We build small handling and feed axes, and buy the servo motors that drive them. We need a flanged AC servo motor with its own power and feedback leads.

1. Volume is 20,000 a year. Aim for a works cost of 110 euros, leads included.
2. Torque is 2.6 N m continuous at stall and 5.2 N m peak. Top speed is 5,000 rpm and rated output 690 W. It must feed smoothly at a few rpm.
3. Our drive gives 230 V three-phase, 6.5 A continuous and 15 A peak. It handles overload protection.
4. The flange is 80 mm square with a 70 h7 pilot, 3 high, and four 6.6 mm holes on a 90 mm circle for M6 cap screws. A 34 mm boss may stand 7 mm forward; it must accept a 19.8 x 30 x 5 lip seal later.
5. The shaft is 16 h6 and ends 35 mm from the mounting face, with a 5 x 5 x 20 key and an M5 end thread.
6. The shaft carries 334 N radially at the middle of its extension, with 108 N axially either way, for 20,000 hours at 3,000 rpm.
7. Behind the mounting face there is 115 mm, then a wall, so no lead may leave rearward. One side may rise 60 mm from the axis; the others stay within the flange's square, leads excepted.
8. Mass is at most 2.6 kg with leads.
9. The drive needs absolute position to 17 bits a turn, a turn count that survives power-off, and A, B and Z signals. It supplies 5 V at 250 mA and a 3.6 V battery.
10. Leads are 1 m long and end in circular plastic connectors: shell 13, 9 ways (U, V, W on 1, 2, 3; earth on 5), and shell 17, 28 ways. A tug or twist must not reach the connections.
11. It works in air up to 40 °C, bolted to a 254 mm square metal plate, and is stored down to -10 °C. The body is IP51 with the shaft level.
12. Leads and encoder must be replaceable without disturbing the bearings.

**Design reasoning**

**What the brief asks of the motor**

- Rated output at top speed needs only 690 W / 524 rad/s = 1.32 N m. Stall at 2.6 N m is therefore likely to be the hottest case.
- The side load acts 21.5 mm ahead of the mounting face, so the front bearing must sit as far forward as possible.
- The M6 screw heads take the corners of the 80 mm square. The stator must fit between them.

**Design decisions**

1. **Short end turns.** I choose 12 slots, 8 poles and one coil round each tooth. A distributed winding would have to span a whole pole, about 22 mm at mid-slot, and its end turns would cross. Here each turn only goes round a 5.4 mm tooth, and the insulated coil ends take 7.5 mm beyond the stack. The stack is 36 mm long.

2. **Turns to suit the drive.** Each tooth has 50 turns of 0.8 mm wire, with four coils in series a phase, in star. I estimate 150 V between lines at 5,000 rpm, which leaves the 230 V drive room to push current. Torque is then √3 x 150 x 5.6 / 524 = 2.8 N m cold, and about 2.6 N m with hot magnets. I expect the peak at 13 A.

3. **A whole ring or separate teeth.** Separate teeth can be wound fuller, but they make 864 stampings of 72 and add joints in the yoke. The cost aim decides for one ring, needle-wound through slot mouths of about 2 mm. The price is a strip of each slot left without copper.

4. **Sheet for 333 Hz.** Eight poles at 5,000 rpm give 4 x 5,000 / 60 = 333 Hz. M400-50A, 0.5 mm thick, should lose about 30 W. A 0.35 mm grade would save roughly 14 W, but needs 103 dearer sheets. With 98 x (1.32 / 2.6)² = 25 W in the copper and about 5 W in the bearings, the rated point loses 60 W. Stall loses more, so the cheaper sheet stays. The rotor's flux is steady, so its sheets are DC01.

5. **A rotor with little cogging.** Twelve slots and eight poles cog 24 times a turn, every 15°. Sixteen NdFeB magnets stand in two rows offset by half of that, 7.5°. A magnet pulls outward with 0.004 kg x 0.018 m x 524² = 20 N, so eight stress the 0.2 mm glass-fibre band by 8 x 20 / (2π x 18 x 0.2) = 7 MPa; it bears hundreds. It leaves a 0.3 mm running gap in the 40 mm bore.

6. **A thin frame that grips a steel stack.**
   - A cast frame would need draft: 1° over 52 mm is 0.9 mm a side, and the wall at the corner recesses is only 1.25 mm. I take an extrusion, in aluminium: steel would add 51 cm³ x (7.85 - 2.7) g/cm³ = 0.26 kg and use up almost all of the mass limit's slack.
   - The 76.1 mm stack is 0.01 to 0.13 mm tight. At 100 °C the aluminium grows away by about 0.07 mm, so an epoxy film fills any play.
   - Cold, the thin corners may see about 200 MPa. This calls for 6061-T6 at 240 MPa; 6063-T6 at 170 MPa would yield. The 200 MPa is a guess: at -10 °C the tightest fit already averages 0.16 / 76 x 70,000 = 147 MPa. The peak at the corners has to be worked out before release; over 240 MPa, the stack needs a closer tolerance. The rim of the pin's hole can see about three times the stress round it and may yield locally, so the pin's grip has to be tested.
   - A 2 mm pin also keys the stack. At peak torque it would carry 5.2 / 0.037 = 141 N, or 45 MPa in shear.

7. **Side load close to the flange.**
   - A 6204 sits inside the flange, 0 to 14 mm behind the mounting face, and a 6202 is 63.5 mm further back, centre to centre. The front one carries 334 x 92 / 63.5 = 484 N.
   - With 158 N of greatest preload and 108 N of thrust, its equivalent load is 0.56 x 484 + 1.8 x 266 = 750 N. At a 12.8 kN rating this gives about 28,000 hours.
   - A bevelled circlip clamps its outer ring. The rear ring slides under a wave washer of 112 to 158 N. Rearward thrust would lift the shaft's collar off the front ring; cold, even the least preload exceeds it by 4 N. At 100 °C the housing outgrows the shaft by about 0.07 mm and takes off 8 N, so only the ring's tight fit backs it up. The washer must give 10 N more, which leaves about 26,000 hours.

8. **Position without a second board.** A lamp shining through a disc would need its own board underneath. A reflective sensor reads the glass disc from one side, 1.6 mm away, so everything sits on one board. An eccentricity of 0.01 mm at the 15.5 mm track is already 2 arcmin: a camera centres the disc, and the encoder learns the rest. The sensor's 40 mA would drain a battery, so a ring magnet serves the battery-backed turn counter.

9. **Leads that avoid the rear wall.**
   - Both hoods stand on top. The power lead leaves straight forward. The power hood stands in front of the feedback hood, so that lead leaves at 45°.
   - In each hood a brass ring is crimped on the jacket and potted, which keeps pull and twist off the cores.
   - The power plug is potted in its hood and enters a socket on the connection board. The feedback cores have a service loop, so the cover lifts 50 mm before they are taut.

10. **Joints and earth.** Three spigots carry O-rings of 1 mm cord, squeezed by 0.2 mm. Dowels clock the housing. Four M4 x 70 screws clamp flange, frame and bracket. Earth has its own board layer and a screwed lug on the bracket.

**Making 20,000 a year**

- Flange, bracket and cover: die-cast A380, with seats, joints, hood flats and holes machined. This volume pays for the dies.
- Frame: extruded, sawn, bored, drilled and painted.
- Laminations: stamped and phosphated.
- Shaft: C45, turned, milled, and ground on its seats.
- Balance rings and disc hub: turned from brass and aluminium.
- Insulators and encoder base: moulded PPS-GF40. Hoods: moulded PA6-GF30 V0.
- Connection and encoder boards: etched FR4.
- Gaskets: die-cut. Labels and hot-surface signs: printed and die-cut.
- Bought: bearings, magnets, code disc, sensor, connectors, pins, seals and screws.

**Assembly**

1. Fit the front bearing and circlip in the open flange.
2. Build, band and balance the rotor; fit its rear bearing. Warm the flange and slide the rotor in.
3. Bond and line the stator stack, fit the insulators and wind. Solder the connection board, then its socket.
4. Shrink the pinned frame over the stack, pot and cure at 120 °C.
5. Guide the stator over the rotor. Add wave washer, bracket, tie screws and earth screw.
6. Fit encoder base, disc hub and board. Plug in the feedback cores and close the cover.
7. Stick the hot-surface signs on the frame. Screw down both potted hoods and finish the connectors.
8. Let the encoder learn its run-out and store the commutation zero. Fit key and labels.

**Service.** Two screws release the power lead. The cover needs more room to come off than the wall leaves, so the motor is unbolted from its machine first. The feedback lead then takes its hood's two screws and the cover's four, which also bare the encoder board and its three. The bearings stay closed. A new encoder must learn its zero again.

**Check against the brief**

1. Volume: met by the processes chosen. Cost: not costed, so 110 euros isn't shown and has to be worked out from quotes; the one-piece stator ring, 0.5 mm sheet and castings serve it.
2. Torque, speed and output: met by estimate; to be tested. Smooth feed: to be tested.
3. Drive: met by estimate, 5.6 A continuous and 13 A peak.
4. Flange and seal seat: met, with a 70 h7 pilot 3 high, 6.6 mm holes on 90 mm, and a 30 x 5 seat in the 34 x 7 boss.
5. Shaft: met, 16 h6 to 35 mm, with the 5 x 5 x 20 key and M5 thread.
6. Shaft load: met by calculation for bearing fatigue, about 28,000 hours, or 26,000 with the stronger washer. Rearward thrust: when hot, the least preload misses it by 4 N, and only the front ring's tight fit makes that up until the washer is stronger. The grease's life when hot is to be calculated for the grease chosen, and tested.
7. Room: met, 100 mm behind the face plus a label, and 53.1 mm above the axis; the other sides keep to the flange's 40 mm. No lead leaves rearward.
8. Mass: about 2.3 kg, an estimate to be weighed.
9. Position: provided for, at about 150 mA from the 5 V supply. Of the encoder's chips only the optical sensor is drawn; accuracy and battery drain are to be tested.
10. Leads: length and connectors met; pull and twist to be tested.
11. Heat: at stall the copper loses 3 x 5.6² x 0.73 ohm x 1.42 (hot) = 98 W. At an estimated 0.62 K/W the housing reaches 100 °C, and the winding about 128 °C against class F's 155 °C. To be tested, as are IP51 and storage at -10 °C, where the frame's corners may see about 200 of their 240 MPa, a guess until calculated.
12. Replacement: met; the bracket round the rear bearing stays screwed on.

**Trade-offs and open points**

- The housing is too hot to touch at full stall torque. The rating labels sit on two sides only, so each of the frame's four sides has its own yellow hot-surface sign, a triangle 18.5 mm wide over its rounded corners. Its printed border and symbol aren't drawn. A sign only warns: where hands can reach the motor, protection against touch is missed. Before release, the axis needs a ventilated guard there, which takes room outside the flange's square. Its distance, openings and fixing have to be worked out from the machine's layout, and the housing, winding and encoder temperatures are to be tested with it on. The model doesn't have the guard.
- The encoder runs at about 105 °C, and a poorer heat path could add 13 K. Its parts are rated for 125 °C. That leaves 7 K on estimates, to be confirmed by measurement.
- There is no temperature sensor in the winding; the drive must guard it.
- The connection board is potted in, so a fault there costs the whole wound stator.
- Without the lip seal the shaft opening limits the protection: only the front bearing's metal shields keep dust out. IP51 stays open, and if its test fails, that bearing must be a sealed one.

design.py (build123d, millimetres) builds the pieces and their assembly, and ends with product, the parts list, where each made piece names the folder of its shop programs. Its other words: bodies: what moves as one, the first standing still; joins: how the copies of a body hold; joints: a tree, each at 0 in the pose drawn; cables: drawn only; order: each copy with the way it comes from, and how far; show: about six seconds of the product at work; stands: false if it is held, hung or bolted down; mounted: what a wall, door or bench holds; part_of: the larger machine; in_place: wound, tied or threaded where it sits; carries: the load of its use; yearly: how many are made in a year; spec: the ratings, loads, sizes and flows of such a product; drives: what moves each axis; tools: tool points with their payload; tolerances: datums, sizes and fits that matter, by piece. Part 1 of 3:

FILE: design.py
"""AC servo motor: 80 mm frame, 2.6 N m, 5,000 rpm, 230 V, with two 1 m leads and circular connectors."""
import functools
import math

from build123d import *


# Stations (_Z) run along the shaft from the mounting face toward the rear; y is up.
FLANGE, PLATE_T, PLATE_BLEND, CORNER_CLIP = 80, 8, 0.6, 4.5  # the blend clears the head of an M6 cap screw
AXIS_HEIGHT = FLANGE / 2
FRAME_Z, BRACKET_Z, COVER_Z, END_Z = 17, 69, 80, 100
FRAME_L, BRACKET_L, COVER_L = BRACKET_Z - FRAME_Z, COVER_Z - BRACKET_Z, END_Z - COVER_Z
FLAT, RECESS, RECESS_R, LOBE_R, SIDE_R = 39.7, 26, 6, 4, 2  # section of the body
STOCK, LEAD_IN = 0.5, 0.5  # machining stock on castings; chamfer on seats and spigots
OUT_DRAFT, IN_DRAFT, FLANGE_DRAFT, MOULD_DRAFT = 1.5, 3, 1, 1

# Mounting face of the 80 mm servo frame, pilot 70 h7; seat for the optional 19.8 x 30 x 5 lip seal
PILOT_D, PILOT_H, BOLT_CIRCLE, BOLT_HOLE = 69.99, 3, 90, 6.6
BOSS_D, BOSS_H, SEAL_D, SEAL_W, THROAT_D = 34, 7, 30, 5, 22
BEVEL_D, BEVEL_ANGLE = 99, 20  # the corners of the plate are turned back

# Screws; the M2.5 screws and the hub screw go in with thread locker
TIE_X, TIE_Y, TIE_D, TIE_HOLE, TIE_L, TIE_SEAT, TIE_ROOM = 22, 35.3, 4, 4.5, 70, 5.5, 4.3
TIE_THREAD_Z, TIE_TAP, TIE_DRILL = 12.5, 8, 10
WASHER_D, WASHER_T, PLAIN_WASHER = 7.6, 0.8, (8, 4.3, 0.5)
SMALL_D, SMALL_HOLE, SMALL_L = 2.5, 2.9, 10  # M2.5 on cover, hoods and encoder
EAR_X, EAR_Y, EAR_T, EAR_CORE = 36, 22.3, 5, 4.5
TIES = [(i * TIE_X, j * TIE_Y) for i in (1, -1) for j in (1, -1)]
EARS = [(i * EAR_X, j * EAR_Y) for i in (1, -1) for j in (1, -1)]

# ISO 2338 dowels clock flange, frame, bracket and cover to each other, the stack in the frame and the disc hub on the shaft
DOWEL_D, DOWEL_REAM, DOWEL_DRILL, DOWEL_SLIP, DOWEL_XY = 2, 1.98, 1.85, 2.1, (37, 17)
FRONT_DOWEL_L, REAR_DOWEL_L, FLANGE_DOWEL_DEPTH, SLIP_DEPTH = 8, 18, 5.7, 3.8
STATOR_PIN_X, STATOR_PIN_Z, STATOR_PIN_L, STATOR_PIN_TIP, NOTCH_FLOOR = 6.5, 59.3, 3, 36.6, 36.45  # under the power hood

# Spigots with ISO 3601 O-rings of 1 mm cord; the frame is bored M7 (0 to 0.03 under)
FRONT_BORE, REAR_BORE, COVER_BORE, SPIGOT_L, SPIGOT_PLAY, SPIGOT_WALL = 75, 76, 73, 3.5, 0.04, 2.2
CORD, GROOVE_W, GROOVE_DEPTH, GROOVE_AT = 1, 1.3, 0.8, 0.9

# Shielded bearings 6204 and 6202, C3, on k5 journals in H7 seats
FRONT_BEARING, REAR_BEARING = (20, 47, 14), (15, 35, 11)
SEAT_PLAY, JOURNAL_GRIP, REAR_BEARING_Z, WAVE_ROOM = 0.01, 0.01, 65, 1.5
# A bevelled circlip for a 47 bore wedges into its groove, takes up 0.25 of tolerance and clamps the front outer ring to its shoulder
CLIP_D, CLIP_T, CLIP_BEVEL, CLIP_GROOVE_D, CLIP_RELIEF = 49.3, 1.6, 15, 50.2, 0.2
FRONT_HUB_D, FRONT_HUB_L, RELIEF_D, REAR_HUB_D, RIB_T, RIB_ROOT_R, FRONT_RIBS = 53.5, 17.5, 41, 40, 2, 0.8, 8
REAR_RIBS = (185, 235, 305, 355)
BRACKET_FLOOR = REAR_BEARING_Z + REAR_BEARING[2] + WAVE_ROOM - BRACKET_Z
EARTH_R, EARTH_ANGLE, EARTH_D, EARTH_HOLE, EARTH_WASHER = 29.5, 60, 3, 3.4, (6, 3.2, 0.4)
LUG_T, LUG_W, LUG_ARM, LUG_NUT_D, LUG_NUT_L, LUG_PITCH, LUG_HOLE = 0.7, 5.5, 3, 4.8, 3, 3, 1.3
# The wave washer gives 135 N, and 112 to 158 N over its room's tolerance of 0.2: more than the rated thrust of 108 N
WAVE_D, WAVE_BORE, WAVE_T = 34.5, 28, 0.5

# Shaft 16 h6 with a DIN 6885 key 5 x 5 x 20 in a P9 keyway
SHAFT_D, TIP_Z, TIP_CHAMFER, LAND_D, LAND_Z = 16, -35, 1, 19.8, -8
KEY_W, KEY_L, KEY_FLOOR, KEYWAY_W = 5, 20, 5, 4.98  # the key comes with the motor and is drawn fitted
END_THREAD, END_SINK, END_TAP, END_DRILL = 5, 1.1, 12, 15  # depth
COLLAR_D, CORE_SEAT_D, BACK_COLLAR_D, NECK_D, STUB_D, STUB_Z, STUB_L = 26, 21.94, 19, 12, 7.98, 80, 6.2
HUB_THREAD, HUB_SINK, HUB_TAP, HUB_DRILL, TAB_GROOVE_W, TAB_FLOOR = 3, 0.3, 7, 9, 3, 9.8
HUB_PIN_AT, HUB_PIN_L, PIN_SLOT_W, PIN_SLOT_FLOOR = 2.5, 4, 2.05, 2.9  # in line with the groove that clocks the magnets
PIN_SLOT_END = STUB_Z + HUB_PIN_AT - LEAD_IN

# Stator: 12 slots, 50 turns of 0.8 wire a tooth, four coils in series a phase, in star
SLOTS, FIRST_TOOTH, STACK_Z, SHEET, SHEETS, COAT_UM = 12, 15, 25, 0.5, 72, 3
STACK_L, TEETH = SHEET * SHEETS, [FIRST_TOOTH + k * 360 / SLOTS for k in range(SLOTS)]
# The frame is shrunk onto the stack over a film of epoxy, which cures with the potting at 120 C: no fit within the limits has play when the motor is hot
STATOR_D, STATOR_BORE, TOOTH_W, SHOE_W, SHOE_AT, YOKE_AT = 76.1, 40, 5.4, 8.4, 21.2, 34.2
WIRE_D, COIL_BUILD, COIL_FROM, COIL_TO, NEEDLE_WAY = 0.8, 4, 21.9, 33.6, 2.1  # five layers; for a needle 1.6 wide
PAPER, LINER_OVER, LINER_LIP = 0.25, 2.4, 5.6  # over 2.5 of creepage from wire to steel, at the ends and at the slot's mouth
CROWN_T, CROWN_R, CHEEK_T, CHEEK_DRAFT, FOOT_T = 3, 0.5, 1.2, 0.5, 1
FOOT_H, PEG_R, PEG_D, PEG_L, PEG_HOLE = CROWN_T - CROWN_R, 36.3, 1.1, 1.5, 1.2
INNER_CHEEK_AT, INNER_CHEEK_W, INNER_CHEEK_H, OUTER_CHEEK_W, OUTER_CHEEK_H = 20.9, 9, 5, 10, 7.5
RING_BOARD_D, RING_BOARD_BORE, RING_BOARD_FLAT, BOARD_T, PAD_R, PAD_ANGLE, TAIL_HOLE, TAIL_PROUD = 68.5, 44.5, 31.3, 1.6, 29.5, 5, 1.1, 0.4
RING_BOARD_Z = STACK_Z + STACK_L + OUTER_CHEEK_H
COIL_ENDS = [a + side * PAD_ANGLE for a in TEETH for side in (-1, 1)]
POT_FRONT_Z, POT_END_D, POT_END_BORE, POT_COVER, POT_CLEAR = 17.3, 69.8, 41.4, 0.8, 0.5
POT_REAR_Z, LUG_H = RING_BOARD_Z + BOARD_T + POT_COVER, BRACKET_Z + BRACKET_FLOOR - RING_BOARD_Z - BOARD_T

# Four-pole socket on the connection board, mouth upward, and its plug in the power hood; 0.15 inch pitch
POLE_PITCH, POLE_PIN, POLE_HOLE, HEADER_W, HEADER_L, HEADER_T, HEADER_Y, HEADER_LEG = 3.81, 0.64, 1, 16.4, 8.5, 4.4, 33.2, 9.2
INSERT_W, INSERT_T, INSERT_L, INSERT_NOSE, CRIMP_L = 14.4, 4, 16, 7, 3
POLE_XS, HEADER_Z = [(k - 1.5) * POLE_PITCH for k in range(4)], POT_REAR_Z + HEADER_T / 2

# Rotor: 8 poles in two rows
POLES, SKEW, CORE_D, CORE_BORE, TAB_W, TAB_TIP, SPACER_W, SPACER_H = 8, 7.5, 33, 22, 2.9, 9.9, 0.8, 0.6
MAGNET_T, MAGNET_EDGE, MAGNET_ARC, BAND_T = 3, 1.2, 41.6, 0.2
ROTOR_D = CORE_D + 2 * MAGNET_T
RING_D, RING_BORE, RING_T, RING_HOLE, RING_HOLES, RING_HOLE_R, RING_CHAMFER = 38.96, 22, 3, 3, 12, 15.5, 0.4

# Encoder: a reflective sensor 1.6 over the disc, which bears 0.4 off that gap and off its track
BASE_D, BASE_H, BASE_WALL, BASE_PILOT_D, BASE_PILOT_H, BASE_PLAY, BASE_BOSS_D = 52, 10, 1.5, 20, 1.5, 0.1, 6
BASE_SCREW_R, BASE_SCREW_ANGLES, BASE_SCREW_L, BASE_SCREW_SEAT = 25.5, (20, 160, 270), 16, 5.5
BASE_PEG_ANGLES, BASE_PEG_D, BASE_PEG_L, BASE_POST_D, BASE_PEG_DEPTH = (305, 125), 2, 1.5, 3.2, 1.8
TRACK_R, TRACK_ANGLE = 15.5, 180
HUB_D, HUB_BORE, HUB_FLANGE_D, HUB_FLANGE_T, HUB_SEAT, HUB_NOSE_D, HUB_L, HUB_HOLE = 14, 8, 21, 1.5, 6.5, 12, 8.5, 3.4
DISC_D, DISC_T, TURN_MAGNET_D, GLUE_PLAY, SENSOR_W, SENSOR_T = 38, 1, 18, 0.1, 5, 0.9
BOARD_D, BOARD_BORE, BOARD_FLAT, BOARD_HOLE, BOARD_Z = 59, 7, 26.5, 2.7, COVER_Z + BASE_H
SOCKET_X, SOCKET_Y, SOCKET_L, SOCKET_H, WAYS, WAY_PIN, PLUG_NOSE, PLUG_BACK = 10, 12.5, 5.3, 4.2, 12, 0.3, 3.5, 2.7  # Samtec Micro Mate, 1 mm pitch
WAY_XS = [k - (WAYS - 1) / 2 for k in range(WAYS)]
LOOP_R, LOOP_Z = 12, 95.8  # the cores lie in a loop under the cover, which lifts 50 before they are taut

# Encoder cover
COVER_D, COVER_DRAFT, COVER_EDGE_R, COVER_WALL, PAD_W, PAD_EDGE_R, PAD_BLEND, EAR_BLEND = 78, 2, 8, 2, 30, 1.5, 3, 0.6

# Cable hoods: x along the motor from the screws, y across, z up from the housing
HOOD_W, HOOD_TOP_W, HOOD_WALL, HOOD_SCREW_Y, POCKET_D = 28, 21.5, 1.4, 11.3, 5.4
POWER_HOOD_Z, POWER_FRONT, POWER_BACK, POWER_H, POWER_EAVE, POWER_EXIT_H = 72, -15.5, 6.5, 13.4, 6.3, 6.8
SIGNAL_HOOD_Z, SIGNAL_FRONT, SIGNAL_BACK, SIGNAL_H, SIGNAL_EAVE, SIGNAL_EXIT_H = 95, -11, 4, 10.6, 7, 5.4
SIGNAL_NOSE_W, SIGNAL_SLANT, SIGNAL_EXIT, SIGNAL_ANGLE = 11, 2, (-8, -8.5), 45
POWER_PORT, WINDOW_W, WINDOW_T, WINDOW_R = (HEADER_Z - POWER_HOOD_Z, 0), 16.1, 4.8, 1.6
SIGNAL_PORT, SIGNAL_PORT_D, PORT_DEPTH = (-3.5, 1.5), 8, 7  # it passes the encoder plug edgewise
HOOD_TAP, HOOD_DRILL, HOOD_BOSS_D, HOOD_BOSS_AT, HOOD_BOSS_Z = 5.7, 6.4, 5.6, 35, 69.8  # blind holes in bosses
# The screws clamp each hood's rim to the metal, as far as their sleeves allow; in a rebate the gasket is squeezed by 0.5
GASKET_T, GASKET_GAP, GASKET_PLAY, RIM_T = 1.5, 1, 0.1, 0.8
SLEEVE_D, SLEEVE_BORE, SLEEVE_HOLE, SLEEVE_NOTCH, SLEEVE_L, HOOD_NIP = 3.5, 2.7, 3.7, 4, 5, 0.05
HOOD_SEAT = SLEEVE_L + HOOD_NIP
BUSH_L, BUSH_WALL, BUSH_BEAD, BUSH_NOSE = 5.2, 0.7, 0.5, 1
POWER_D, SIGNAL_D, POWER_CORE, SIGNAL_CORE, GROMMET_WALL, GROMMET_LIP = 6.8, 6, 1.7, 0.7, 0.6, 1
# A ring is crimped into each jacket, and the hood is filled with resin round ring, jacket and cores, against pull, push and twist
GROMMET_SQUEEZE, STRAIN_L, STRAIN_BITE, STRAIN_WALL, STRAIN_EAR = 0.15, 4, 0.3, 0.6, 1.3
STRAIN_AT = HOOD_WALL + 0.15 + GROMMET_LIP
EXIT_DEPTH, JACKET_END = STRAIN_AT + 1, STRAIN_AT + STRAIN_L + 0.7

# Labels, left blank
LABEL_L, LABEL_W, LABEL_T, LABEL_Z, STICKER_L, STICKER_W = 28, 20, 0.15, 53, 22, 13
SIGN_R, SIGN_Z = 11.5, 28  # hot-surface sign, in front of the rating label

# Circular plastic connectors (TE CPC): shell 13 with 9 ways, shell 17 with 28; z from the mating face
POWER_PLUG = dict(nose=20.6, mouth=16.2, flange=27.3, flats=22.4, barrel=21.5, nut_z=24, thread=19.05, nut=22.5, clamp_z=46, pin=1.6, cavity=3.2)
SIGNAL_PLUG = dict(nose=27, mouth=22, flange=33.3, flats=29.5, barrel=26, nut_z=14, thread=23.8, nut=27, clamp_z=39, pin=1, cavity=1.6)
NOSE_L, PLUG_FLANGE_T, MOUTH_L, PLUG_THREAD_L, PLUG_PITCH, NUT_L = 10.7, 2.3, 11, 6, 1.27, 10.5
TAIL_D, TAIL_BORE, TAIL_L, SADDLE_D, SADDLE_L, CLAMP_SCREW_X, CLAMP_T = 19.3, 15, 2.5, 26, 6.5, 10, 3
BOOT_WALL, BOOT_L = 0.5, 14.5  # rubber sleeve on the jacket, under the clamp
POWER_WAYS = [(x * 3.8, y * 3.8) for x in (-1, 0, 1) for y in (1, 0, -1)]
SIGNAL_WAYS = [(((n - 1) / 2 - k) * 3.15, y) for n, y in ((3, -7.5), (5, -4.3), (6, -1.6), (6, 1.6), (5, 4.3), (3, 7.5)) for k in range(n)]
POWER_PINS = [POWER_WAYS[n - 1] for n in (1, 2, 3, 5)]
SIGNAL_PINS = [SIGNAL_WAYS[n - 1] for n in (9, 10, 11, 12, 13, 14, 15, 17, 19, 22, 23, 24)]

# Limits (under, over) on the sizes as drawn: the frame's bore M7, the stack as stamped, the journals k5, the pilot h7
STACK_SEAT_BAND, STACK_BAND, JOURNAL_BAND, PILOT_BAND = [-0.03, 0], [-0.09, 0], [-0.008, 0.001], [-0.02, 0.01]

ON_FLOOR = (Align.CENTER, Align.CENTER, Align.MIN)
PITCH = {2.5: 0.45, 3: 0.5, 4: 0.7, 5: 0.8}  # ISO 261 coarse


def tan(degrees):
    return math.tan(math.radians(degrees))


def polar(r, degrees):
    return r * math.cos(math.radians(degrees)), r * math.sin(math.radians(degrees))


def outline(corners, plane=Plane.XY):
    """A sketch through corners (u, v) or (u, v, radius)."""
    area = sum(a[0] * b[1] - a[1] * b[0] for a, b in zip(corners, corners[1:] + corners[:1]))
    with BuildSketch(plane) as sketch:
        Polygon(*[c[:2] for c in (corners if area > 0 else corners[::-1])], align=None)
        for u, v, radius in (c for c in corners if len(c) == 3):
            fillet(sketch.vertices().sort_by_distance((u, v, 0))[0], radius)
    return sketch.sketch


def profile(corners):
    """Half a section (r, z), to revolve about Z."""
    return outline(corners, Plane.XZ)


def band(r0, r1, z0, z1):
    return profile([(r0, z0), (r1, z0), (r1, z1), (r0, z1)])


def both_sides(corners):
    """Corners and their mirror image in the u axis."""
    return corners + [(u, -v, *r) for u, v, *r in corners[::-1]]


def body_corners(grow=0, proud=0):
    """The square body with its four recessed corners."""
    flat, recess = FLAT + grow + proud, RECESS + grow
    quarter = [(flat, recess, SIDE_R + grow), (recess, recess, RECESS_R - grow), (recess, flat, LOBE_R + grow)]
    return both_sides(quarter + [(-u, v, r) for u, v, r in quarter[::-1]])


def spigot_corners(bore, face, way):
    """A spigot with its O-ring groove and lead-in, from the joint face to its tip."""
    r, root = (bore - SPIGOT_PLAY) / 2, bore / 2 - GROOVE_DEPTH
    steps = [(r, 0), (r, GROOVE_AT), (root, GROOVE_AT), (root, GROOVE_AT + GROOVE_W), (r, GROOVE_AT + GROOVE_W),
             (r, SPIGOT_L - LEAD_IN), (r - LEAD_IN, SPIGOT_L)]
    return [(u, face + way * v) for u, v in steps]


def tapped(d, tap, drill, mouth, way, sink):
    """Half a section of a blind tapped hole with its countersink and drill point."""
    core = (d - PITCH[d]) / 2
    steps = [(0, 0), (d / 2 + sink, 0), (d / 2, sink), (d / 2, tap), (core, tap), (core, drill), (0, drill + core * tan(20))]
    return profile([(u, mouth + way * v) for u, v in steps])


def blind_hole(d, depth, mouth, way):
    """A drilled hole with its point."""
    steps = [(0, 0), (d / 2, 0), (d / 2, depth), (0, depth + d / 2 * tan(20))]
    with BuildPart() as hole:
        revolve(profile([(u, mouth + way * v) for u, v in steps]), Axis.Z)
    return hole.part


def top_face(height=FLAT):
    """The face that the hoods stand on, with x along the motor."""
    return Plane((0, height, 0), x_dir=(0, 0, 1), z_dir=(0, 1, 0))


def tube(d, bore, length):
    with BuildPart() as piece:
        revolve(band(bore / 2, d / 2, 0, length), Axis.Z)
    return piece.part


def rib(r0, r1, top, depth, way):
    """A drafted radial rib from its top edge to the wall behind it."""
    foot = RIB_T / 2 + depth * tan(IN_DRAFT)
    with BuildPart() as piece:
        section = [(-RIB_T / 2, top, 0.6), (RIB_T / 2, top, 0.6), (foot, top + way * depth), (-foot, top + way * depth)]
        extrude(outline(section, Plane.YZ.offset(r0)), r1 - r0)
    return piece.part


def hood_bosses(top, floor):
    """Two bosses on the inside of the wall, which keep the holes of a hood's screws blind."""
    with BuildPart() as bosses:
        with BuildSketch(Plane.XY.offset(top)), Locations(*[(side * HOOD_SCREW_Y, HOOD_BOSS_AT) for side in (1, -1)]):
            Circle(HOOD_BOSS_D / 2)
        extrude(amount=floor - top, taper=-IN_DRAFT)
    return bosses.part


def hood_hole():
    with BuildPart() as hole:
        revolve(tapped(SMALL_D, HOOD_TAP, HOOD_DRILL, 0, -1, 0.05), Axis.Z)
    return hole.part


# ---------------------------------------------------------------- housing

@functools.cache
def flange_casting():
    """The front flange as it leaves the die; it parts at the mounting face."""
    grow, slope = STOCK * tan(FLANGE_DRAFT), tan(IN_DRAFT)
    half, rim, hub, seat = FLANGE / 2 + grow, FRONT_BORE / 2, FRONT_HUB_D / 2, FRONT_BEARING[1] / 2 - 0.3
    tip, hub_end, seal_floor = FRAME_Z + SPIGOT_L + STOCK, FRONT_HUB_L + STOCK, SEAL_W - BOSS_H - STOCK
    with BuildPart() as casting:
        plate = both_sides([(half, half - CORNER_CLIP), (half - CORNER_CLIP, half), (CORNER_CLIP - half, half), (-half, half - CORNER_CLIP)])
        extrude(outline(body_corners(half - FLAT, proud=0.2), Plane.XY.offset(-STOCK)), FRAME_Z + 2 * STOCK)
        draft(casting.faces().filter_by(Plane.XY, reverse=True), Plane.XY.offset(-STOCK), FLANGE_DRAFT)
        with Locations((0, 0, -STOCK)):
            Box(FLANGE + 10, FLANGE + 10, PLATE_T + STOCK, align=ON_FLOOR)
        fillet(casting.faces().filter_by(Plane.XY).sort_by(Axis.Z)[1].inner_wires()[0].edges(), PLATE_BLEND)
        extrude(outline(plate, Plane.XY.offset(-STOCK)), FRAME_Z + 2 * STOCK, taper=FLANGE_DRAFT, mode=Mode.INTERSECT)
        revolve(profile([(0, -STOCK), (PILOT_D / 2 + 0.6, -STOCK), (PILOT_D / 2 + 0.4, -PILOT_H - STOCK), (BOSS_D / 2 + 0.6, -PILOT_H - STOCK, 0.8),
                         (BOSS_D / 2 + 0.35, -BOSS_H - STOCK), (0, -BOSS_H - STOCK)]), Axis.Z)
        revolve(profile([(0, FRAME_Z), (rim + 0.6, FRAME_Z), (rim + 0.35, tip), (0, tip)]), Axis.Z)
        # Ribbed pocket round the bearing hub
        inner = rim - SPIGOT_WALL + 0.1
        revolve(profile([(0, tip), (inner, tip), (inner - (tip - 2.5) * slope, 2.5, 1.5), (hub + (hub_end - 0.5) * slope, 0.5, 1.5), (hub, hub_end),
                         (seat, hub_end), (seat - 0.65, STOCK, 0.8), (THROAT_D / 2 - 0.4, STOCK), (THROAT_D / 2 - 0.6, -STOCK), (THROAT_D / 2 - 0.35, seal_floor),
                         (SEAL_D / 2 - 0.7, seal_floor, 0.8), (SEAL_D / 2 - 0.3, -BOSS_H - STOCK), (0, -BOSS_H - STOCK)]), Axis.Z, mode=Mode.SUBTRACT)
        with PolarLocations(0, FRONT_RIBS, 180 / FRONT_RIBS):
            add(rib(hub - 1, inner - 0.2, FRAME_Z - 5, FRAME_Z - 5, -1))
        fillet(casting.edges(Select.NEW), RIB_ROOT_R)
        # Cores that lighten the side lobes and lead the tie screws in
        with Locations(*[(y, x, TIE_THREAD_Z - TIE_TAP) for x, y in TIES]):
            Cone(1.7, 2.3, FRAME_Z + STOCK - TIE_THREAD_Z + TIE_TAP, align=ON_FLOOR, mode=Mode.SUBTRACT)
        with Locations(*[(x, y, TIE_THREAD_Z) for x, y in TIES]):
            Cone(TIE_HOLE / 2 - 0.1, TIE_HOLE / 2 + 0.25, FRAME_Z + STOCK - TIE_THREAD_Z, align=ON_FLOOR, mode=Mode.SUBTRACT)
            Cone(1.25, 1.6, TIE_TAP, align=(Align.CENTER, Align.CENTER, Align.MAX), mode=Mode.SUBTRACT)
        with Locations((0, 0, -STOCK)), PolarLocations(BOLT_CIRCLE / 2, 4, 45):
            Cone(BOLT_HOLE / 2 - 0.8, BOLT_HOLE / 2 - 0.3, PLATE_T + STOCK, align=ON_FLOOR, mode=Mode.SUBTRACT)
    return casting.part


def flange_front_corners():
    """The turned front, from the boss out over the mounting face to its corners."""
    return [(BOSS_D / 2 - 0.3, -BOSS_H), (BOSS_D / 2, 0.3 - BOSS_H), (BOSS_D / 2, -PILOT_H, 0.8),
            (PILOT_D / 2 - 0.3, -PILOT_H), (PILOT_D / 2, 0.3 - PILOT_H), (PILOT_D / 2, 0), (BEVEL_D / 2, 0), (BEVEL_D / 2 + 5, 5 * tan(BEVEL_ANGLE))]


def seal_seat_corners():
    return [(SEAL_D / 2 + 0.3, -BOSS_H), (SEAL_D / 2, 0.3 - BOSS_H), (SEAL_D / 2, SEAL_W - BOSS_H), (THROAT_D / 2, SEAL_W - BOSS_H), (THROAT_D / 2, 1)]


def front_seat_corners():
    """The bearing's seat; its shoulder touches the outer ring only."""
    r = (FRONT_BEARING[1] + SEAT_PLAY) / 2
    return [(r + LEAD_IN, FRONT_HUB_L), (r, FRONT_HUB_L - LEAD_IN), (r, 0), (RELIEF_D / 2, 0), (RELIEF_D / 2 - 0.3, -0.3), (THROAT_D / 2 - 1, -0.3)]


def clip_flank(d):
    """The station of the circlip's bevel at a diameter."""
    return FRONT_BEARING[2] + CLIP_T - (d - FRONT_BEARING[1]) / 2 * tan(CLIP_BEVEL)


def make_front_flange():
    with BuildPart() as hole:
        revolve(tapped(TIE_D, TIE_TAP, TIE_DRILL, TIE_THREAD_Z, -1, 0.05), Axis.Z)
    with BuildPart() as flange:
        add(flange_casting())
        front = [(0, 1), *seal_seat_corners()[::-1], *flange_front_corners(), (FLANGE, -10), (0, -10)]
        revolve(profile(front), Axis.Z, mode=Mode.SUBTRACT)
        between = FRONT_HUB_D / 2 + 2
        back = [(FLANGE, FRAME_Z), *spigot_corners(FRONT_BORE, FRAME_Z, 1), (between, FRAME_Z + SPIGOT_L), (between, FRONT_HUB_L),
                *front_seat_corners(), (0, -0.3), (0, 25), (FLANGE, 25)]
        revolve(profile(back), Axis.Z, mode=Mode.SUBTRACT)
        mouth, wall = FRONT_BEARING[1] - 1, FRONT_BEARING[2] - CLIP_RELIEF
        groove = [(mouth / 2, wall), (CLIP_GROOVE_D / 2, wall), (CLIP_GROOVE_D / 2, clip_flank(CLIP_GROOVE_D)), (mouth / 2, clip_flank(mouth))]
        revolve(profile(groove), Axis.Z, mode=Mode.SUBTRACT)
        with PolarLocations(BOLT_CIRCLE / 2, 4, 45):
            Hole(BOLT_HOLE / 2)
        with Locations(*TIES):
            add(hole.part, mode=Mode.SUBTRACT)
        with Locations(DOWEL_XY):
            add(blind_hole(DOWEL_REAM, FLANGE_DOWEL_DEPTH, FRAME_Z, -1), mode=Mode.SUBTRACT)
    return flange.part


def frame_bore_corners():
    """The frame's bore from the rear, with lead-ins for the O-rings and a shoulder for the stack."""
    rear, front, step = REAR_BORE / 2, FRONT_BORE / 2, STACK_Z - FRAME_Z
    return [(rear + 0.3, FRAME_L), (rear, FRAME_L - 0.7), (rear, step), (front, step), (front, 0.7), (front + 0.3, 0)]


def make_frame():
    with BuildPart() as frame:
        extrude(outline(body_corners()), FRAME_L)
        revolve(profile([(0, FRAME_L), *frame_bore_corners(), (0, 0)]), Axis.Z, mode=Mode.SUBTRACT)
        with Locations(*TIES):
            Hole(TIE_HOLE / 2)
        with Locations(DOWEL_XY):
            for face, way in ((0, 1), (FRAME_L, -1)):
                add(blind_hole(DOWEL_SLIP, SLIP_DEPTH, face, way), mode=Mode.SUBTRACT)
        with Locations(top_face()), Locations((STATOR_PIN_Z - FRAME_Z, STATOR_PIN_X)):
            Hole(DOWEL_REAM / 2, STATOR_PIN_L)
    return frame.part


@functools.cache
def bracket_casting():
    """The rear bracket as it leaves the die; it parts at the face toward the frame."""
    slope, tip, back = tan(IN_DRAFT), -SPIGOT_L - STOCK, BRACKET_L + STOCK
    rim, lip, hub, seat = REAR_BORE / 2, COVER_BORE / 2, REAR_HUB_D / 2, REAR_BEARING[1] / 2 - 0.3
    grow, rib_top = FLANGE / 2 - FLAT, POT_REAR_Z + POT_CLEAR - BRACKET_Z
    with BuildPart() as casting:
        extrude(outline(body_corners(grow), Plane.XY.offset(-STOCK)), back + STOCK, taper=OUT_DRAFT)
        with BuildSketch(Plane.XY.offset(-STOCK)), Locations((0, FLAT + grow + 0.3)):
            Rectangle(PAD_W, 4, align=(Align.CENTER, Align.MAX))
        extrude(amount=back + STOCK, taper=OUT_DRAFT)
        # Notches for the heads of the tie screws
        for x, y in TIES:
            u, v, far = x - math.copysign(TIE_ROOM, x), y - math.copysign(TIE_ROOM, y), 1.4
            notch = outline([(u, v, TIE_ROOM), (x * far, v), (x * far, y * far), (u, y * far)], Plane.XY.offset(TIE_SEAT))
            extrude(notch, BRACKET_L, taper=-IN_DRAFT, mode=Mode.SUBTRACT)
        revolve(profile([(0, -STOCK), (rim + 0.6, -STOCK), (rim + 0.35, tip), (0, tip)]), Axis.Z)
        revolve(profile([(lip - SPIGOT_WALL - 0.6, back), (lip + 0.45, back), (lip + 0.25, back + SPIGOT_L), (lip - SPIGOT_WALL - 0.3, back + SPIGOT_L)]), Axis.Z)
        # Room for the socket and the earth lug round the bearing hub, with ribs and screw bosses
        inner, depth, eye = rim - SPIGOT_WALL, BRACKET_FLOOR - tip, BASE_PILOT_D / 2
        revolve(profile([(0, tip - 1), (inner, tip - 1), (inner, tip), (inner - depth * slope, BRACKET_FLOOR, 1.5), (hub + depth * slope, BRACKET_FLOOR, 1.5), (hub, tip),
                         (seat, tip), (seat - 0.55, BRACKET_FLOOR - STOCK, 0.8), (eye - 0.35, BRACKET_FLOOR - STOCK), (eye - 0.7, back), (0, back)]), Axis.Z, mode=Mode.SUBTRACT)
        for angle in BASE_SCREW_ANGLES:
            with BuildSketch(Plane.XY.offset(BASE_SCREW_SEAT)), Locations(polar(BASE_SCREW_R, angle)):
                Circle(3)
            extrude(amount=BRACKET_FLOOR - BASE_SCREW_SEAT + 1, taper=-2 * IN_DRAFT)
            fillet(casting.edges(Select.NEW), RIB_ROOT_R)
        with Locations(*[Rot(0, 0, a) for a in REAR_RIBS]):
            add(rib(hub - 0.5, inner, rib_top, BRACKET_FLOOR - rib_top + 1, 1))
        fillet(casting.edges(Select.NEW), RIB_ROOT_R)
        add(hood_bosses(HOOD_BOSS_Z - BRACKET_Z, BRACKET_FLOOR + STOCK))
        # Cores that lighten the side lobes
        with Locations(*[(x, y, -STOCK) for x, y in EARS]):
            Cone(1.9, 1.55, EAR_CORE + STOCK, align=ON_FLOOR, mode=Mode.SUBTRACT)
    return casting.part


def rear_seat_corners():
    r = (REAR_BEARING[1] + SEAT_PLAY) / 2
    return [(r + LEAD_IN, -SPIGOT_L), (r, LEAD_IN - SPIGOT_L), (r, BRACKET_FLOOR), (BASE_PILOT_D / 2, BRACKET_FLOOR), (BASE_PILOT_D / 2, BRACKET_L + 1)]


def make_rear_bracket():
    with BuildPart() as bracket:
        add(bracket_casting())
        front = [(FLANGE, 0), *spigot_corners(REAR_BORE, 0, -1), *rear_seat_corners(), (0, BRACKET_L + 1), (0, -10), (FLANGE, -10)]
        revolve(profile(front), Axis.Z, mode=Mode.SUBTRACT)
        well, eye = COVER_BORE / 2 - SPIGOT_WALL, BASE_PILOT_D / 2
        back = [(FLANGE, BRACKET_L), *spigot_corners(COVER_BORE, BRACKET_L, 1), (well, BRACKET_L + SPIGOT_L), (well, BRACKET_L),
                (eye + 0.3, BRACKET_L), (eye - 0.3, BRACKET_L - 0.6), (eye - 0.3, 20), (FLANGE, 20)]
        revolve(profile(back), Axis.Z, mode=Mode.SUBTRACT)
        with Locations(*TIES):
            Hole(TIE_HOLE / 2)
        with Locations(*EARS, *[polar(BASE_SCREW_R, a) for a in BASE_SCREW_ANGLES]):
            Hole(SMALL_D / 2)
        with Locations(polar(EARTH_R, EARTH_ANGLE)):
            Hole(EARTH_HOLE / 2)
        with Locations(DOWEL_XY):
            Hole(DOWEL_REAM / 2)
        with Locations(polar(BASE_SCREW_R, BASE_PEG_ANGLES[0])):
            add(blind_hole(DOWEL_SLIP, BASE_PEG_DEPTH, BRACKET_L, -1), mode=Mode.SUBTRACT)
        with BuildSketch(top_face()), Locations((HEADER_Z - BRACKET_Z, 0)):
            RectangleRounded(WINDOW_T, WINDOW_W, WINDOW_R)
        extrude(amount=-PORT_DEPTH, mode=Mode.SUBTRACT)
        with Locations(top_face()):
            Box(FLANGE, FLANGE, 2, align=ON_FLOOR, mode=Mode.SUBTRACT)
            with Locations(*[(POWER_HOOD_Z - BRACKET_Z, side * HOOD_SCREW_Y) for side in (1, -1)]):
                add(hood_hole(), mode=Mode.SUBTRACT)
    return bracket.part


def cover_room():
    bore, floor = COVER_BORE / 2 - 0.35, COVER_L - COVER_WALL
    return profile([(0, -STOCK), (bore, -STOCK), (bore - (floor + STOCK) * tan(2.3), floor, COVER_EDGE_R - COVER_WALL), (0, floor)])


@functools.cache
def cover_casting():
    """The encoder cover as it leaves the die; it parts at its rim."""
    length = COVER_L + STOCK
    foot = math.sqrt((COVER_D / 2 - COVER_EDGE_R - 1) ** 2 - (PAD_W / 2) ** 2)
    with BuildPart() as casting:
        revolve(profile([(0, -STOCK), (COVER_D / 2, -STOCK), (COVER_D / 2 - length * tan(COVER_DRAFT), COVER_L, COVER_EDGE_R), (0, COVER_L)]), Axis.Z)
        # Ears that blend into the round
        ear = [(FLAT, RECESS, SIDE_R), (RECESS + 2.6, RECESS, RECESS_R), (RECESS - 1.4, RECESS + 3.9)]
        extrude(outline(both_sides(ear + [(-u, v, *r) for u, v, *r in ear[::-1]]), Plane.XY.offset(-STOCK)), EAR_T + STOCK, taper=COVER_DRAFT)
        fillet(casting.edges(Select.NEW), EAR_BLEND)
        # Pad for the feedback hood
        side, top = PAD_W / 2 + length * tan(OUT_DRAFT), FLAT + 0.25 + length * tan(OUT_DRAFT)
        extrude(outline([(side, foot - 3), (side, top, PAD_EDGE_R), (-side, top, PAD_EDGE_R), (-side, foot - 3)], Plane.XY.offset(-STOCK)), length, taper=OUT_DRAFT)
        fillet([e for e in casting.edges(Select.NEW) if abs(e.center().X) > PAD_W / 2 and e.geom_type in (GeomType.HYPERBOLA, GeomType.BSPLINE)], PAD_BLEND)
        revolve(cover_room(), Axis.Z, mode=Mode.SUBTRACT)
        add(hood_bosses(SIGNAL_HOOD_Z - COVER_Z - 3.5, COVER_L - COVER_WALL + STOCK))
    return casting.part


def cover_bore_corners():
    r, depth = COVER_BORE / 2, SPIGOT_L + 0.5
    return [(r + 0.3, 0), (r, 0.7), (r, depth), (r - 1, depth + 1)]


def make_encoder_cover():
    with BuildPart() as cover:
        add(cover_casting())
        revolve(profile([(FLANGE, 0), *cover_bore_corners(), (0, SPIGOT_L), (0, -2), (FLANGE, -2)]), Axis.Z, mode=Mode.SUBTRACT)
        with Locations(*EARS):
            Hole(SMALL_HOLE / 2)
        with Locations(DOWEL_XY):
            add(blind_hole(DOWEL_SLIP, SLIP_DEPTH, 0, 1), mode=Mode.SUBTRACT)
        with Locations(top_face()):
            Box(FLANGE, FLANGE, 2, align=ON_FLOOR, mode=Mode.SUBTRACT)
            with Locations((SIGNAL_HOOD_Z - COVER_Z, 0)):
                with Locations(SIGNAL_PORT):
                    Hole(SIGNAL_PORT_D / 2, PORT_DEPTH)
                with Locations((0, HOOD_SCREW_Y), (0, -HOOD_SCREW_Y)):
                    add(hood_hole(), mode=Mode.SUBTRACT)
    return cover.part


def label_corners(length, width):
    return both_sides([(length / 2, width / 2, 0.5), (-length / 2, width / 2, 0.5)])


def label(length, width):
    with BuildPart() as piece:
        extrude(outline(label_corners(length, width)), LABEL_T)
    return piece.part


def make_rating_label():
    return label(LABEL_L, LABEL_W)


def make_cover_label():
    return label(STICKER_L, STICKER_W)


def make_warning_label():
    """The triangle of the hot-surface sign, ISO 7010 W017."""
    with BuildPart() as piece:
        extrude(outline([(*polar(SIGN_R, a), 1) for a in (90, 210, 330)]), LABEL_T)
    return piece.part


# ---------------------------------------------------------------- rotor

def shaft_front_corners():
    """From the tip to the collar behind the front bearing."""
    r, land, journal = SHAFT_D / 2, LAND_D / 2, (FRONT_BEARING[0] + JOURNAL_GRIP) / 2
    return [(r - TIP_CHAMFER, TIP_Z), (r, TIP_Z + TIP_CHAMFER), (r, LAND_Z, 0.8), (land - LEAD_IN, LAND_Z), (land, LAND_Z + LEAD_IN),
            (land, -0.3), (journal, 0), (journal, FRONT_BEARING[2]), (COLLAR_D / 2, FRONT_BEARING[2])]


def shaft_rear_corners():
    """From the encoder's end to the same collar: each step has a lead-in."""
    steps = [(STUB_D, STUB_Z + STUB_L), (NECK_D, STUB_Z), (REAR_BEARING[0] + JOURNAL_GRIP, REAR_BEARING_Z + REAR_BEARING[2]),
             (BACK_COLLAR_D, REAR_BEARING_Z), (CORE_SEAT_D, STACK_Z + STACK_L + RING_T + 0.3), (COLLAR_D, STACK_Z - RING_T)]
    corners = []
    for (d, start), (_, end) in zip(steps, steps[1:]):
        corners += [(d / 2 - 0.3, start), (d / 2, start - 0.3), (d / 2, end)]
    return corners + [(COLLAR_D / 2, STACK_Z - RING_T)]


def make_shaft():
    with BuildPart() as shaft:
        revolve(profile([(0, TIP_Z), *shaft_front_corners(), *shaft_rear_corners()[::-1], (0, STUB_Z + STUB_L)]), Axis.Z)
        revolve(tapped(END_THREAD, END_TAP, END_DRILL, TIP_Z, 1, END_SINK), Axis.Z, mode=Mode.SUBTRACT)
        revolve(tapped(HUB_THREAD, HUB_TAP, HUB_DRILL, STUB_Z + STUB_L, -1, HUB_SINK), Axis.Z, mode=Mode.SUBTRACT)
        with BuildSketch(top_face(KEY_FLOOR)), Locations((TIP_Z, 0)):
            SlotCenterToCenter(2 * KEY_L, KEYWAY_W)
        extrude(amount=KEY_W, mode=Mode.SUBTRACT)
        # Groove for the tabs of the rotor laminations
        with BuildSketch(top_face(TAB_FLOOR)), Locations(((STACK_Z + REAR_BEARING_Z) / 2, 0)):
            SlotCenterToCenter(REAR_BEARING_Z - STACK_Z, TAB_GROOVE_W)
        extrude(amount=3, mode=Mode.SUBTRACT)
        # Slot for the pin of the disc hub
        with BuildSketch(top_face(PIN_SLOT_FLOOR)), Locations((STUB_Z + STUB_L, 0)):
            SlotCenterToCenter(2 * (STUB_Z + STUB_L - PIN_SLOT_END), PIN_SLOT_W)
        extrude(amount=2, mode=Mode.SUBTRACT)
    return shaft.part


def make_key():
    with BuildPart() as key:
        Box(KEY_W, KEY_W, KEY_L, align=(Align.CENTER, Align.MIN, Align.MIN))
        chamfer(key.edges().filter_by(Axis.Z), 0.25)
    return key.part


def make_rotor_lamination():
    """The tab stands half the skew off a pole, so that a stack turned over gives the second row's offset."""
    with BuildPart() as sheet:
        with BuildSketch():
            Circle(CORE_D / 2)
            with PolarLocations(CORE_D / 2, POLES, (360 / POLES + SKEW) / 2):
                Rectangle(2 * SPACER_H, SPACER_W)
            Circle(CORE_BORE / 2, mode=Mode.SUBTRACT)
            with Locations((0, TAB_TIP)):
                Rectangle(TAB_W, 2, align=(Align.CENTER, Align.MIN))
        extrude(amount=SHEET)
    return sheet.part


def make_magnet():
    r, half = CORE_D / 2, MAGNET_ARC / 2
    with BuildPart() as magnet:
        with BuildSketch():
            with BuildLine():
                seat = ThreePointArc(polar(r, half), (r, 0), polar(r, -half))
                crown = ThreePointArc(polar(r + MAGNET_EDGE, -half), (r + MAGNET_T, 0), polar(r + MAGNET_EDGE, half))
                Line(seat @ 1, crown @ 0)
                Line(crown @ 1, seat @ 0)
            make_face()
        extrude(amount=STACK_L / 2, dir=(0, 0, 1))
    return magnet.part


def make_balance_ring():
    with BuildPart() as ring:
        revolve(band(RING_BORE / 2, RING_D / 2, 0, RING_T), Axis.Z)
        chamfer(ring.edges().filter_by(GeomType.CIRCLE).group_by(Axis.Z)[-1], RING_CHAMFER)
        with PolarLocations(RING_HOLE_R, RING_HOLES):  # for balancing putty
            Hole(RING_HOLE / 2)
    return ring.part


def make_magnet_band():
    return tube(ROTOR_D + 2 * BAND_T, ROTOR_D, STACK_L + 2 * RING_T)


def race(bore, outside):
    return (bore + 0.32 * (outside - bore)) / 2


def make_inner_ring(bore, outside, width):
    with BuildPart() as ring:
        revolve(profile([(bore / 2, 0, 0.6), (race(bore, outside), 0), (race(bore, outside), width), (bore / 2, width, 0.6)]), Axis.Z)
        with Locations((0, 0, width / 2)):
            Torus((bore + outside) / 4, 0.145 * (outside - bore) + 0.01, mode=Mode.SUBTRACT)
    return ring.part


def make_outer_ring(bore, outside, width):
    """With two shields, and its row of balls drawn as one ring."""
    r, lip, shield = outside / 2, 0.43 * outside, race(bore, outside) + 0.05
    with BuildPart() as ring:
        revolve(profile([(shield, 0.3), (lip, 0.3), (lip, 0), (r, 0, 0.6), (r, width, 0.6), (lip, width), (lip, width - 0.3), (shield, width - 0.3)]), Axis.Z)
        with Locations((0, 0, width / 2)):
            Torus((bore + outside) / 4, 0.145 * (outside - bore))
    return ring.part


def make_circlip():
    """Flat toward the bearing, bevelled toward the flank of its groove."""
    r, start = CLIP_D / 2, FRONT_BEARING[1] / 2
    with BuildPart() as clip:
        with BuildSketch():
            Circle(r)
            with Locations((0, 0.9)):
                Circle(r - 3.5, mode=Mode.SUBTRACT)
            with Locations((0, r)):
                Rectangle(12, 12, mode=Mode.SUBTRACT)
            with Locations((7, 19.3), (-7, 19.3)):
                Circle(2.8)
                Circle(1.25, mode=Mode.SUBTRACT)
        extrude(amount=CLIP_T)
        revolve(profile([(start, CLIP_T), (start + 2, CLIP_T - 2 * tan(CLIP_BEVEL)), (start + 2, CLIP_T)]), Axis.Z, mode=Mode.SUBTRACT)
    return clip.part


def make_wave_washer():
    """Three waves, 2.7 high when free; drawn a tenth into the bearing and the bracket that it presses."""
    rise = (WAVE_ROOM + 0.2 - WAVE_T) / 2
    rims = [Edge.make_spline([(*polar(r, a), rise * (1 + math.cos(math.radians(3 * a))) - 0.1) for a in range(0, 360, 10)], periodic=True) for r in (WAVE_BORE / 2, WAVE_D / 2)]
    with BuildPart() as washer:
        add(Solid.extrude(Face.make_surface_from_curves(*rims), (0, 0, WAVE_T)))
    return washer.part


# ---------------------------------------------------------------- stator

def across_slot(flank, apex):
    """Corners along the tooth on the x axis, the slot's apex, and their mirror image along the next tooth."""
    c, s = polar(1, 360 / SLOTS)
    return flank + [apex] + [(u * c + v * s, u * s - v * c, *r) for u, v, *r in flank[::-1]]


def slot_corners():
    flank = [(SHOE_AT - 3, SHOE_W / 2), (SHOE_AT, SHOE_W / 2, 0.3), (SHOE_AT, TOOTH_W / 2, 0.25), (YOKE_AT, TOOTH_W / 2, 0.25)]
    return across_slot(flank, (YOKE_AT, YOKE_AT * tan(180 / SLOTS), 1))


def stator_section():
    with BuildSketch() as section:
        Circle(STATOR_D / 2)
        with PolarLocations(0, SLOTS):
            add(outline(slot_corners()), mode=Mode.SUBTRACT)
        Circle(STATOR_BORE / 2, mode=Mode.SUBTRACT)
    return section.sketch


def notch_corners():
    """The notch in the rim that runs over the frame's pin, in the lamination's coordinates."""
    c, s = polar(1, -FIRST_TOOTH)
    left, right, out = STATOR_PIN_X - DOWEL_SLIP / 2, STATOR_PIN_X + DOWEL_SLIP / 2, STATOR_D / 2 + 0.5
    return [(u * c - v * s, u * s + v * c, *r) for u, v, *r in ((left, NOTCH_FLOOR, 0.25), (right, NOTCH_FLOOR, 0.25), (right, out), (left, out))]


def make_stator_lamination():
    with BuildPart() as sheet:
        extrude(stator_section(), SHEET)
        extrude(outline(notch_corners()), SHEET, mode=Mode.SUBTRACT)
        with PolarLocations(PEG_R, SLOTS):
            Hole(PEG_HOLE / 2)
    return sheet.part


def liner_corners(inset):
    shoe, side, yoke = SHOE_AT + inset, TOOTH_W / 2 + inset, YOKE_AT - inset
    return across_slot([(shoe, LINER_LIP), (shoe, side, 0.4 - inset), (yoke, side, 0.4 - inset)], (yoke, yoke * tan(180 / SLOTS), 1.2 - inset))


def make_slot_liner():
    """Paper round the slot, standing out all round at both ends; its lips line the mouth for the needle, and are then tucked in to close it."""
    with BuildPart() as liner:
        extrude(outline(liner_corners(0) + liner_corners(PAPER)[::-1], Plane.XY.offset(-LINER_OVER)), STACK_L + 2 * LINER_OVER)
    return liner.part


def foot_corners():
    """The insulator's outline on the tooth and the yoke, with a tail for its peg."""
    side, back, wing = TOOTH_W / 2, YOKE_AT + FOOT_T, OUTER_CHEEK_W / 2
    return both_sides([(PEG_R + 0.8, 1), (back, side - 0.7), (back, wing), (YOKE_AT, wing), (YOKE_AT, side), (INNER_CHEEK_AT, side)])


def cheek_corners():
    """The inner and the outer cheek, each with its height; the outer one's back follows the round of the potting."""
    inner, outer, back = INNER_CHEEK_W / 2, OUTER_CHEEK_W / 2, COIL_TO + CHEEK_T
    return [(both_sides([(COIL_FROM, inner), (INNER_CHEEK_AT, inner)]), INNER_CHEEK_H),
            (both_sides([(back, 1.5), (back - 0.35, outer), (COIL_TO, outer)]), OUTER_CHEEK_H)]

def make_insulator():
    """Half a bobbin: its foot stands on the tooth's end and backs the paper, its cheeks reach over the paper's edge, and a peg locates it in the yoke."""
    side = TOOTH_W / 2
    with BuildPart() as insulator:
        extrude(outline(foot_corners()), FOOT_H)
        crown = [(side, 0), (side, CROWN_T, CROWN_R), (-side, CROWN_T, CROWN_R), (-side, 0)]
        extrude(outline(crown, Plane.YZ.offset(COIL_FROM - CHEEK_T / 2)), COIL_TO - COIL_FROM + CHEEK_T)
        for corners, height in cheek_corners():
            extrude(outline(corners, Plane.XY.offset(FOOT_H)), height - FOOT_H, taper=CHEEK_DRAFT)
        with Locations((PEG_R, 0, -PEG_L)):
            Cone(PEG_D / 2 - 0.1, PEG_D / 2, PEG_L, align=ON_FLOOR)
        with BuildSketch(), Locations(((INNER_CHEEK_AT + YOKE_AT + FOOT_T) / 2, 0)):
            RectangleRounded(YOKE_AT + FOOT_T - INNER_CHEEK_AT - 2 * CHEEK_T, TOOTH_W - 2 * CHEEK_T, 0.6)
        extrude(amount=CROWN_T - CHEEK_T, taper=MOULD_DRAFT, mode=Mode.SUBTRACT)
        # Slit that holds the start of the wire
        slit = [(-0.5, OUTER_CHEEK_H - 2.5), (0.5, OUTER_CHEEK_H - 2.5), (0.7, OUTER_CHEEK_H), (-0.7, OUTER_CHEEK_H)]
        extrude(outline(slit, Plane.YZ.offset(COIL_TO - 1)), CHEEK_T + 2, mode=Mode.SUBTRACT)
    return insulator.part


def winding_section(at, build):
    with BuildSketch(Plane.YZ.offset(at)) as section, Locations((0, STACK_L / 2)):
        RectangleRounded(TOOTH_W + 2 * (PAPER + build), STACK_L + 2 * (CROWN_T + build), CROWN_R + PAPER + build)
    return section.sketch


@functools.cache
def winding_body():
    """The outside of a coil: it thickens toward the yoke, up to five layers, and leaves the needle its way through the slot."""
    taken = (NEEDLE_WAY + TOOTH_W) / 2 + PAPER
    stations = (COIL_FROM, (COIL_BUILD + taken) / tan(180 / SLOTS), COIL_TO)
    with BuildPart() as body:
        loft([winding_section(at, min(COIL_BUILD, at * tan(180 / SLOTS) - taken)) for at in stations], ruled=True)
    return body.part


def make_coil():
    """The turns as one body, with both ends of the wire standing up through the connection board."""
    with BuildPart() as coil:
        add(winding_body())
        extrude(winding_section(SHOE_AT, 0), YOKE_AT - SHOE_AT, mode=Mode.SUBTRACT)
        with BuildSketch(Plane.XY.offset(STACK_L + CROWN_T + 1)), Locations(polar(PAD_R, PAD_ANGLE), polar(PAD_R, -PAD_ANGLE)):
            Circle(WIRE_D / 2)
        extrude(amount=OUTER_CHEEK_H + BOARD_T + TAIL_PROUD - CROWN_T - 1)
    return coil.part


def board_blank(d, bore, flat):
    """A ring with a flat at the top."""
    with BuildPart() as board:
        revolve(band(bore / 2, d / 2, 0, BOARD_T), Axis.Z)
        split(bisect_by=top_face(flat), keep=Keep.BOTTOM)
    return board.part


def header_pads():
    return [(x, HEADER_Y - HEADER_LEG) for x in POLE_XS]


def lug_pads():
    c, s = polar(1, EARTH_ANGLE)
    return [((EARTH_R + LUG_ARM) * c - v * s, (EARTH_R + LUG_ARM) * s + v * c) for v in (-LUG_PITCH / 2, LUG_PITCH / 2)]


def make_connection_board():
    with BuildPart() as board:
        add(board_blank(RING_BOARD_D, RING_BOARD_BORE, RING_BOARD_FLAT))
        for pads, d in (([polar(PAD_R, a) for a in COIL_ENDS], TAIL_HOLE), (header_pads(), POLE_HOLE), (lug_pads(), LUG_HOLE)):
            with Locations(*pads):
                Hole(d / 2)
    return board.part


def insert_nose(play):
    """The plug's nose seen along its way in; one clipped corner keys it."""
    u, v = (INSERT_W + play) / 2, (INSERT_T - 1 + play) / 2
    return [(u, -v), (u, v - 1), (u - 1, v), (-u, v), (-u, -v)]


def header_pin(side, tip, leg, height, foot):
    """A square pin along y at a height over its board, bent down at y = leg to z = foot."""
    h = math.copysign(side / 2, leg)
    bend = [(tip, height + side / 2), (leg + h, height + side / 2, side), (leg + h, foot), (leg - h, foot), (leg - h, height - side / 2), (tip, height - side / 2)]
    with BuildPart() as pin:
        extrude(outline(bend, Plane.YZ), side / 2, both=True)
    return pin.part


def crimp_contact(d, pin, mouth, end, depth):
    """A contact along y, from its mouth, which grips a square pin, to the end that is crimped on a core."""
    with BuildPart() as contact:
        with BuildSketch(Plane.XZ.offset(-mouth)):
            Circle(d / 2)
        extrude(amount=mouth - end)
        with BuildSketch(Plane.XZ.offset(-mouth)):
            Rectangle(pin, pin)
        extrude(amount=math.copysign(depth, mouth - end), mode=Mode.SUBTRACT)
    return contact.part


def make_power_socket_pin():
    return header_pin(POLE_PIN, -2.5, -HEADER_LEG, POT_COVER + HEADER_T / 2, -BOARD_T)


def make_power_contact():
    return crimp_contact(POWER_CORE, POLE_PIN, -INSERT_NOSE, INSERT_L - INSERT_NOSE - CRIMP_L, 5)


def make_power_socket():
    """Right-angle header on two feet; z = 0 on the board, and the mouth at y = 0."""
    mouth = Plane((0, 0, POT_COVER + HEADER_T / 2), x_dir=(1, 0, 0), z_dir=(0, -1, 0))
    with BuildPart() as socket:
        with Locations((0, 0, POT_COVER)):
            Box(HEADER_W, HEADER_L, HEADER_T, align=(Align.CENTER, Align.MAX, Align.MIN))
        with Locations(*[(side * (HEADER_W - 1) / 2, -HEADER_L + 2.5) for side in (1, -1)]):
            Box(1, 5, POT_COVER, align=ON_FLOOR)
        extrude(outline(insert_nose(0), mouth), INSERT_NOSE + 0.3, mode=Mode.SUBTRACT)
        chamfer(socket.faces().sort_by(Axis.Y)[-1].inner_wires()[0].edges(), 0.4)
        with Locations(*[(x, 0) for x in POLE_XS]):
            add(make_power_socket_pin(), mode=Mode.SUBTRACT)
    return socket.part


def make_power_insert():
    """The socket's plug, with a way for each contact; its shoulder is at y = 0."""
    shoulder, length = Plane((0, 0, 0), x_dir=(1, 0, 0), z_dir=(0, -1, 0)), INSERT_L - INSERT_NOSE
    with BuildPart() as plug:
        extrude(outline(insert_nose(0), shoulder), INSERT_NOSE)
        chamfer(plug.faces().sort_by(Axis.Y)[0].edges(), 0.4)
        Box(INSERT_W, length, INSERT_T, align=(Align.CENTER, Align.MIN, Align.CENTER))
        with Locations(shoulder.offset(-length)), Locations(*[(x, 0) for x in POLE_XS]):
            Hole(POWER_CORE / 2)
    return plug.part


def make_earth_lug():
    """Angled screw terminal: two legs in the board at z = 0, and a tapped head that its screw draws against the bracket's floor."""
    near, far = LUG_ARM - LUG_T / 2, LUG_ARM + LUG_T / 2
    with BuildPart() as lug:
        strip = [(near, 0), (far, 0), (far, LUG_H, LUG_T + 0.2), (-LUG_W / 2, LUG_H), (-LUG_W / 2, LUG_H - LUG_T), (near, LUG_H - LUG_T, 0.2)]
        extrude(outline(strip, Plane.XZ), LUG_W / 2, both=True)
        with Locations(*[(LUG_ARM, side * LUG_PITCH / 2, -BOARD_T) for side in (1, -1)]):
            Box(LUG_T, 1, BOARD_T, align=ON_FLOOR)
        with Locations((0, 0, LUG_H - LUG_NUT_L)):
            Cylinder(LUG_NUT_D / 2, LUG_NUT_L, align=ON_FLOOR)
        Hole(EARTH_D / 2)
    return lug.part


def make_potting():
    """Resin, drawn in under vacuum round the end turns and the board, and through the slots out to the bore; z = 0 at the front of the stack."""
    end, bore, mandrel, yoke = POT_END_D / 2, POT_END_BORE / 2, STATOR_BORE / 2 + 0.05, YOKE_AT + 2
    front, rear, board = POT_FRONT_Z - STACK_Z, POT_REAR_Z - STACK_Z, RING_BOARD_Z - STACK_Z
    hub, hub_end = FRONT_HUB_D / 2 + POT_CLEAR, FRONT_HUB_L + POT_CLEAR - STACK_Z
    front_step, rear_step = FRAME_Z + SPIGOT_L + POT_CLEAR - STACK_Z, BRACKET_Z - SPIGOT_L - POT_CLEAR - STACK_Z
    upright = Rot(0, 0, -FIRST_TOOTH)
    with BuildPart() as pole:
        add(winding_body())
        extrude(outline(foot_corners(), Plane.XY.offset(-FOOT_H)), STACK_L + 2 * FOOT_H)
        for corners, height in cheek_corners():
            for start in (-height, STACK_L + FOOT_H):
                extrude(outline(corners, Plane.XY.offset(start)), height - FOOT_H)
        with Locations(*[(*polar(PAD_R, side * PAD_ANGLE), STACK_L) for side in (1, -1)]):
            Cylinder(WIRE_D / 2, OUTER_CHEEK_H + BOARD_T + TAIL_PROUD, align=ON_FLOOR)
    with BuildPart() as resin:
        revolve(profile([(mandrel, front_step), (bore, front_step), (bore, hub_end), (hub, hub_end), (hub, front), (end, front), (end, front_step),
                         (FRONT_BORE / 2, front_step), (FRONT_BORE / 2, 0), (yoke, 0), (yoke, STACK_L), (REAR_BORE / 2, STACK_L), (REAR_BORE / 2, rear_step),
                         (end, rear_step), (end, rear), (bore, rear), (bore, rear_step), (mandrel, rear_step)]), Axis.Z)
        extrude(stator_section(), STACK_L, mode=Mode.SUBTRACT)
        with PolarLocations(0, SLOTS):
            add(make_slot_liner(), mode=Mode.SUBTRACT)
            add(pole.part, mode=Mode.SUBTRACT)
        with Locations(upright * Pos(0, 0, board)):
            add(board_blank(RING_BOARD_D, RING_BOARD_BORE, RING_BOARD_FLAT), mode=Mode.SUBTRACT)
            with Locations((0, HEADER_Y, BOARD_T)):
                add(make_power_socket(), mode=Mode.SUBTRACT)
                with Locations(*[(x, 0) for x in POLE_XS]):
                    add(make_power_socket_pin(), mode=Mode.SUBTRACT)
            with Locations(Location((*polar(EARTH_R, EARTH_ANGLE), BOARD_T), EARTH_ANGLE)):
                add(make_earth_lug(), mode=Mode.SUBTRACT)
            # A flat clears the bosses of the hood screws
            with Locations((0, RING_BOARD_FLAT + POT_CLEAR, HOOD_BOSS_Z - POT_CLEAR - RING_BOARD_Z)):
                Box(POT_END_D, 5, 5, align=(Align.CENTER, Align.MIN, Align.MIN), mode=Mode.SUBTRACT)
    return resin.part
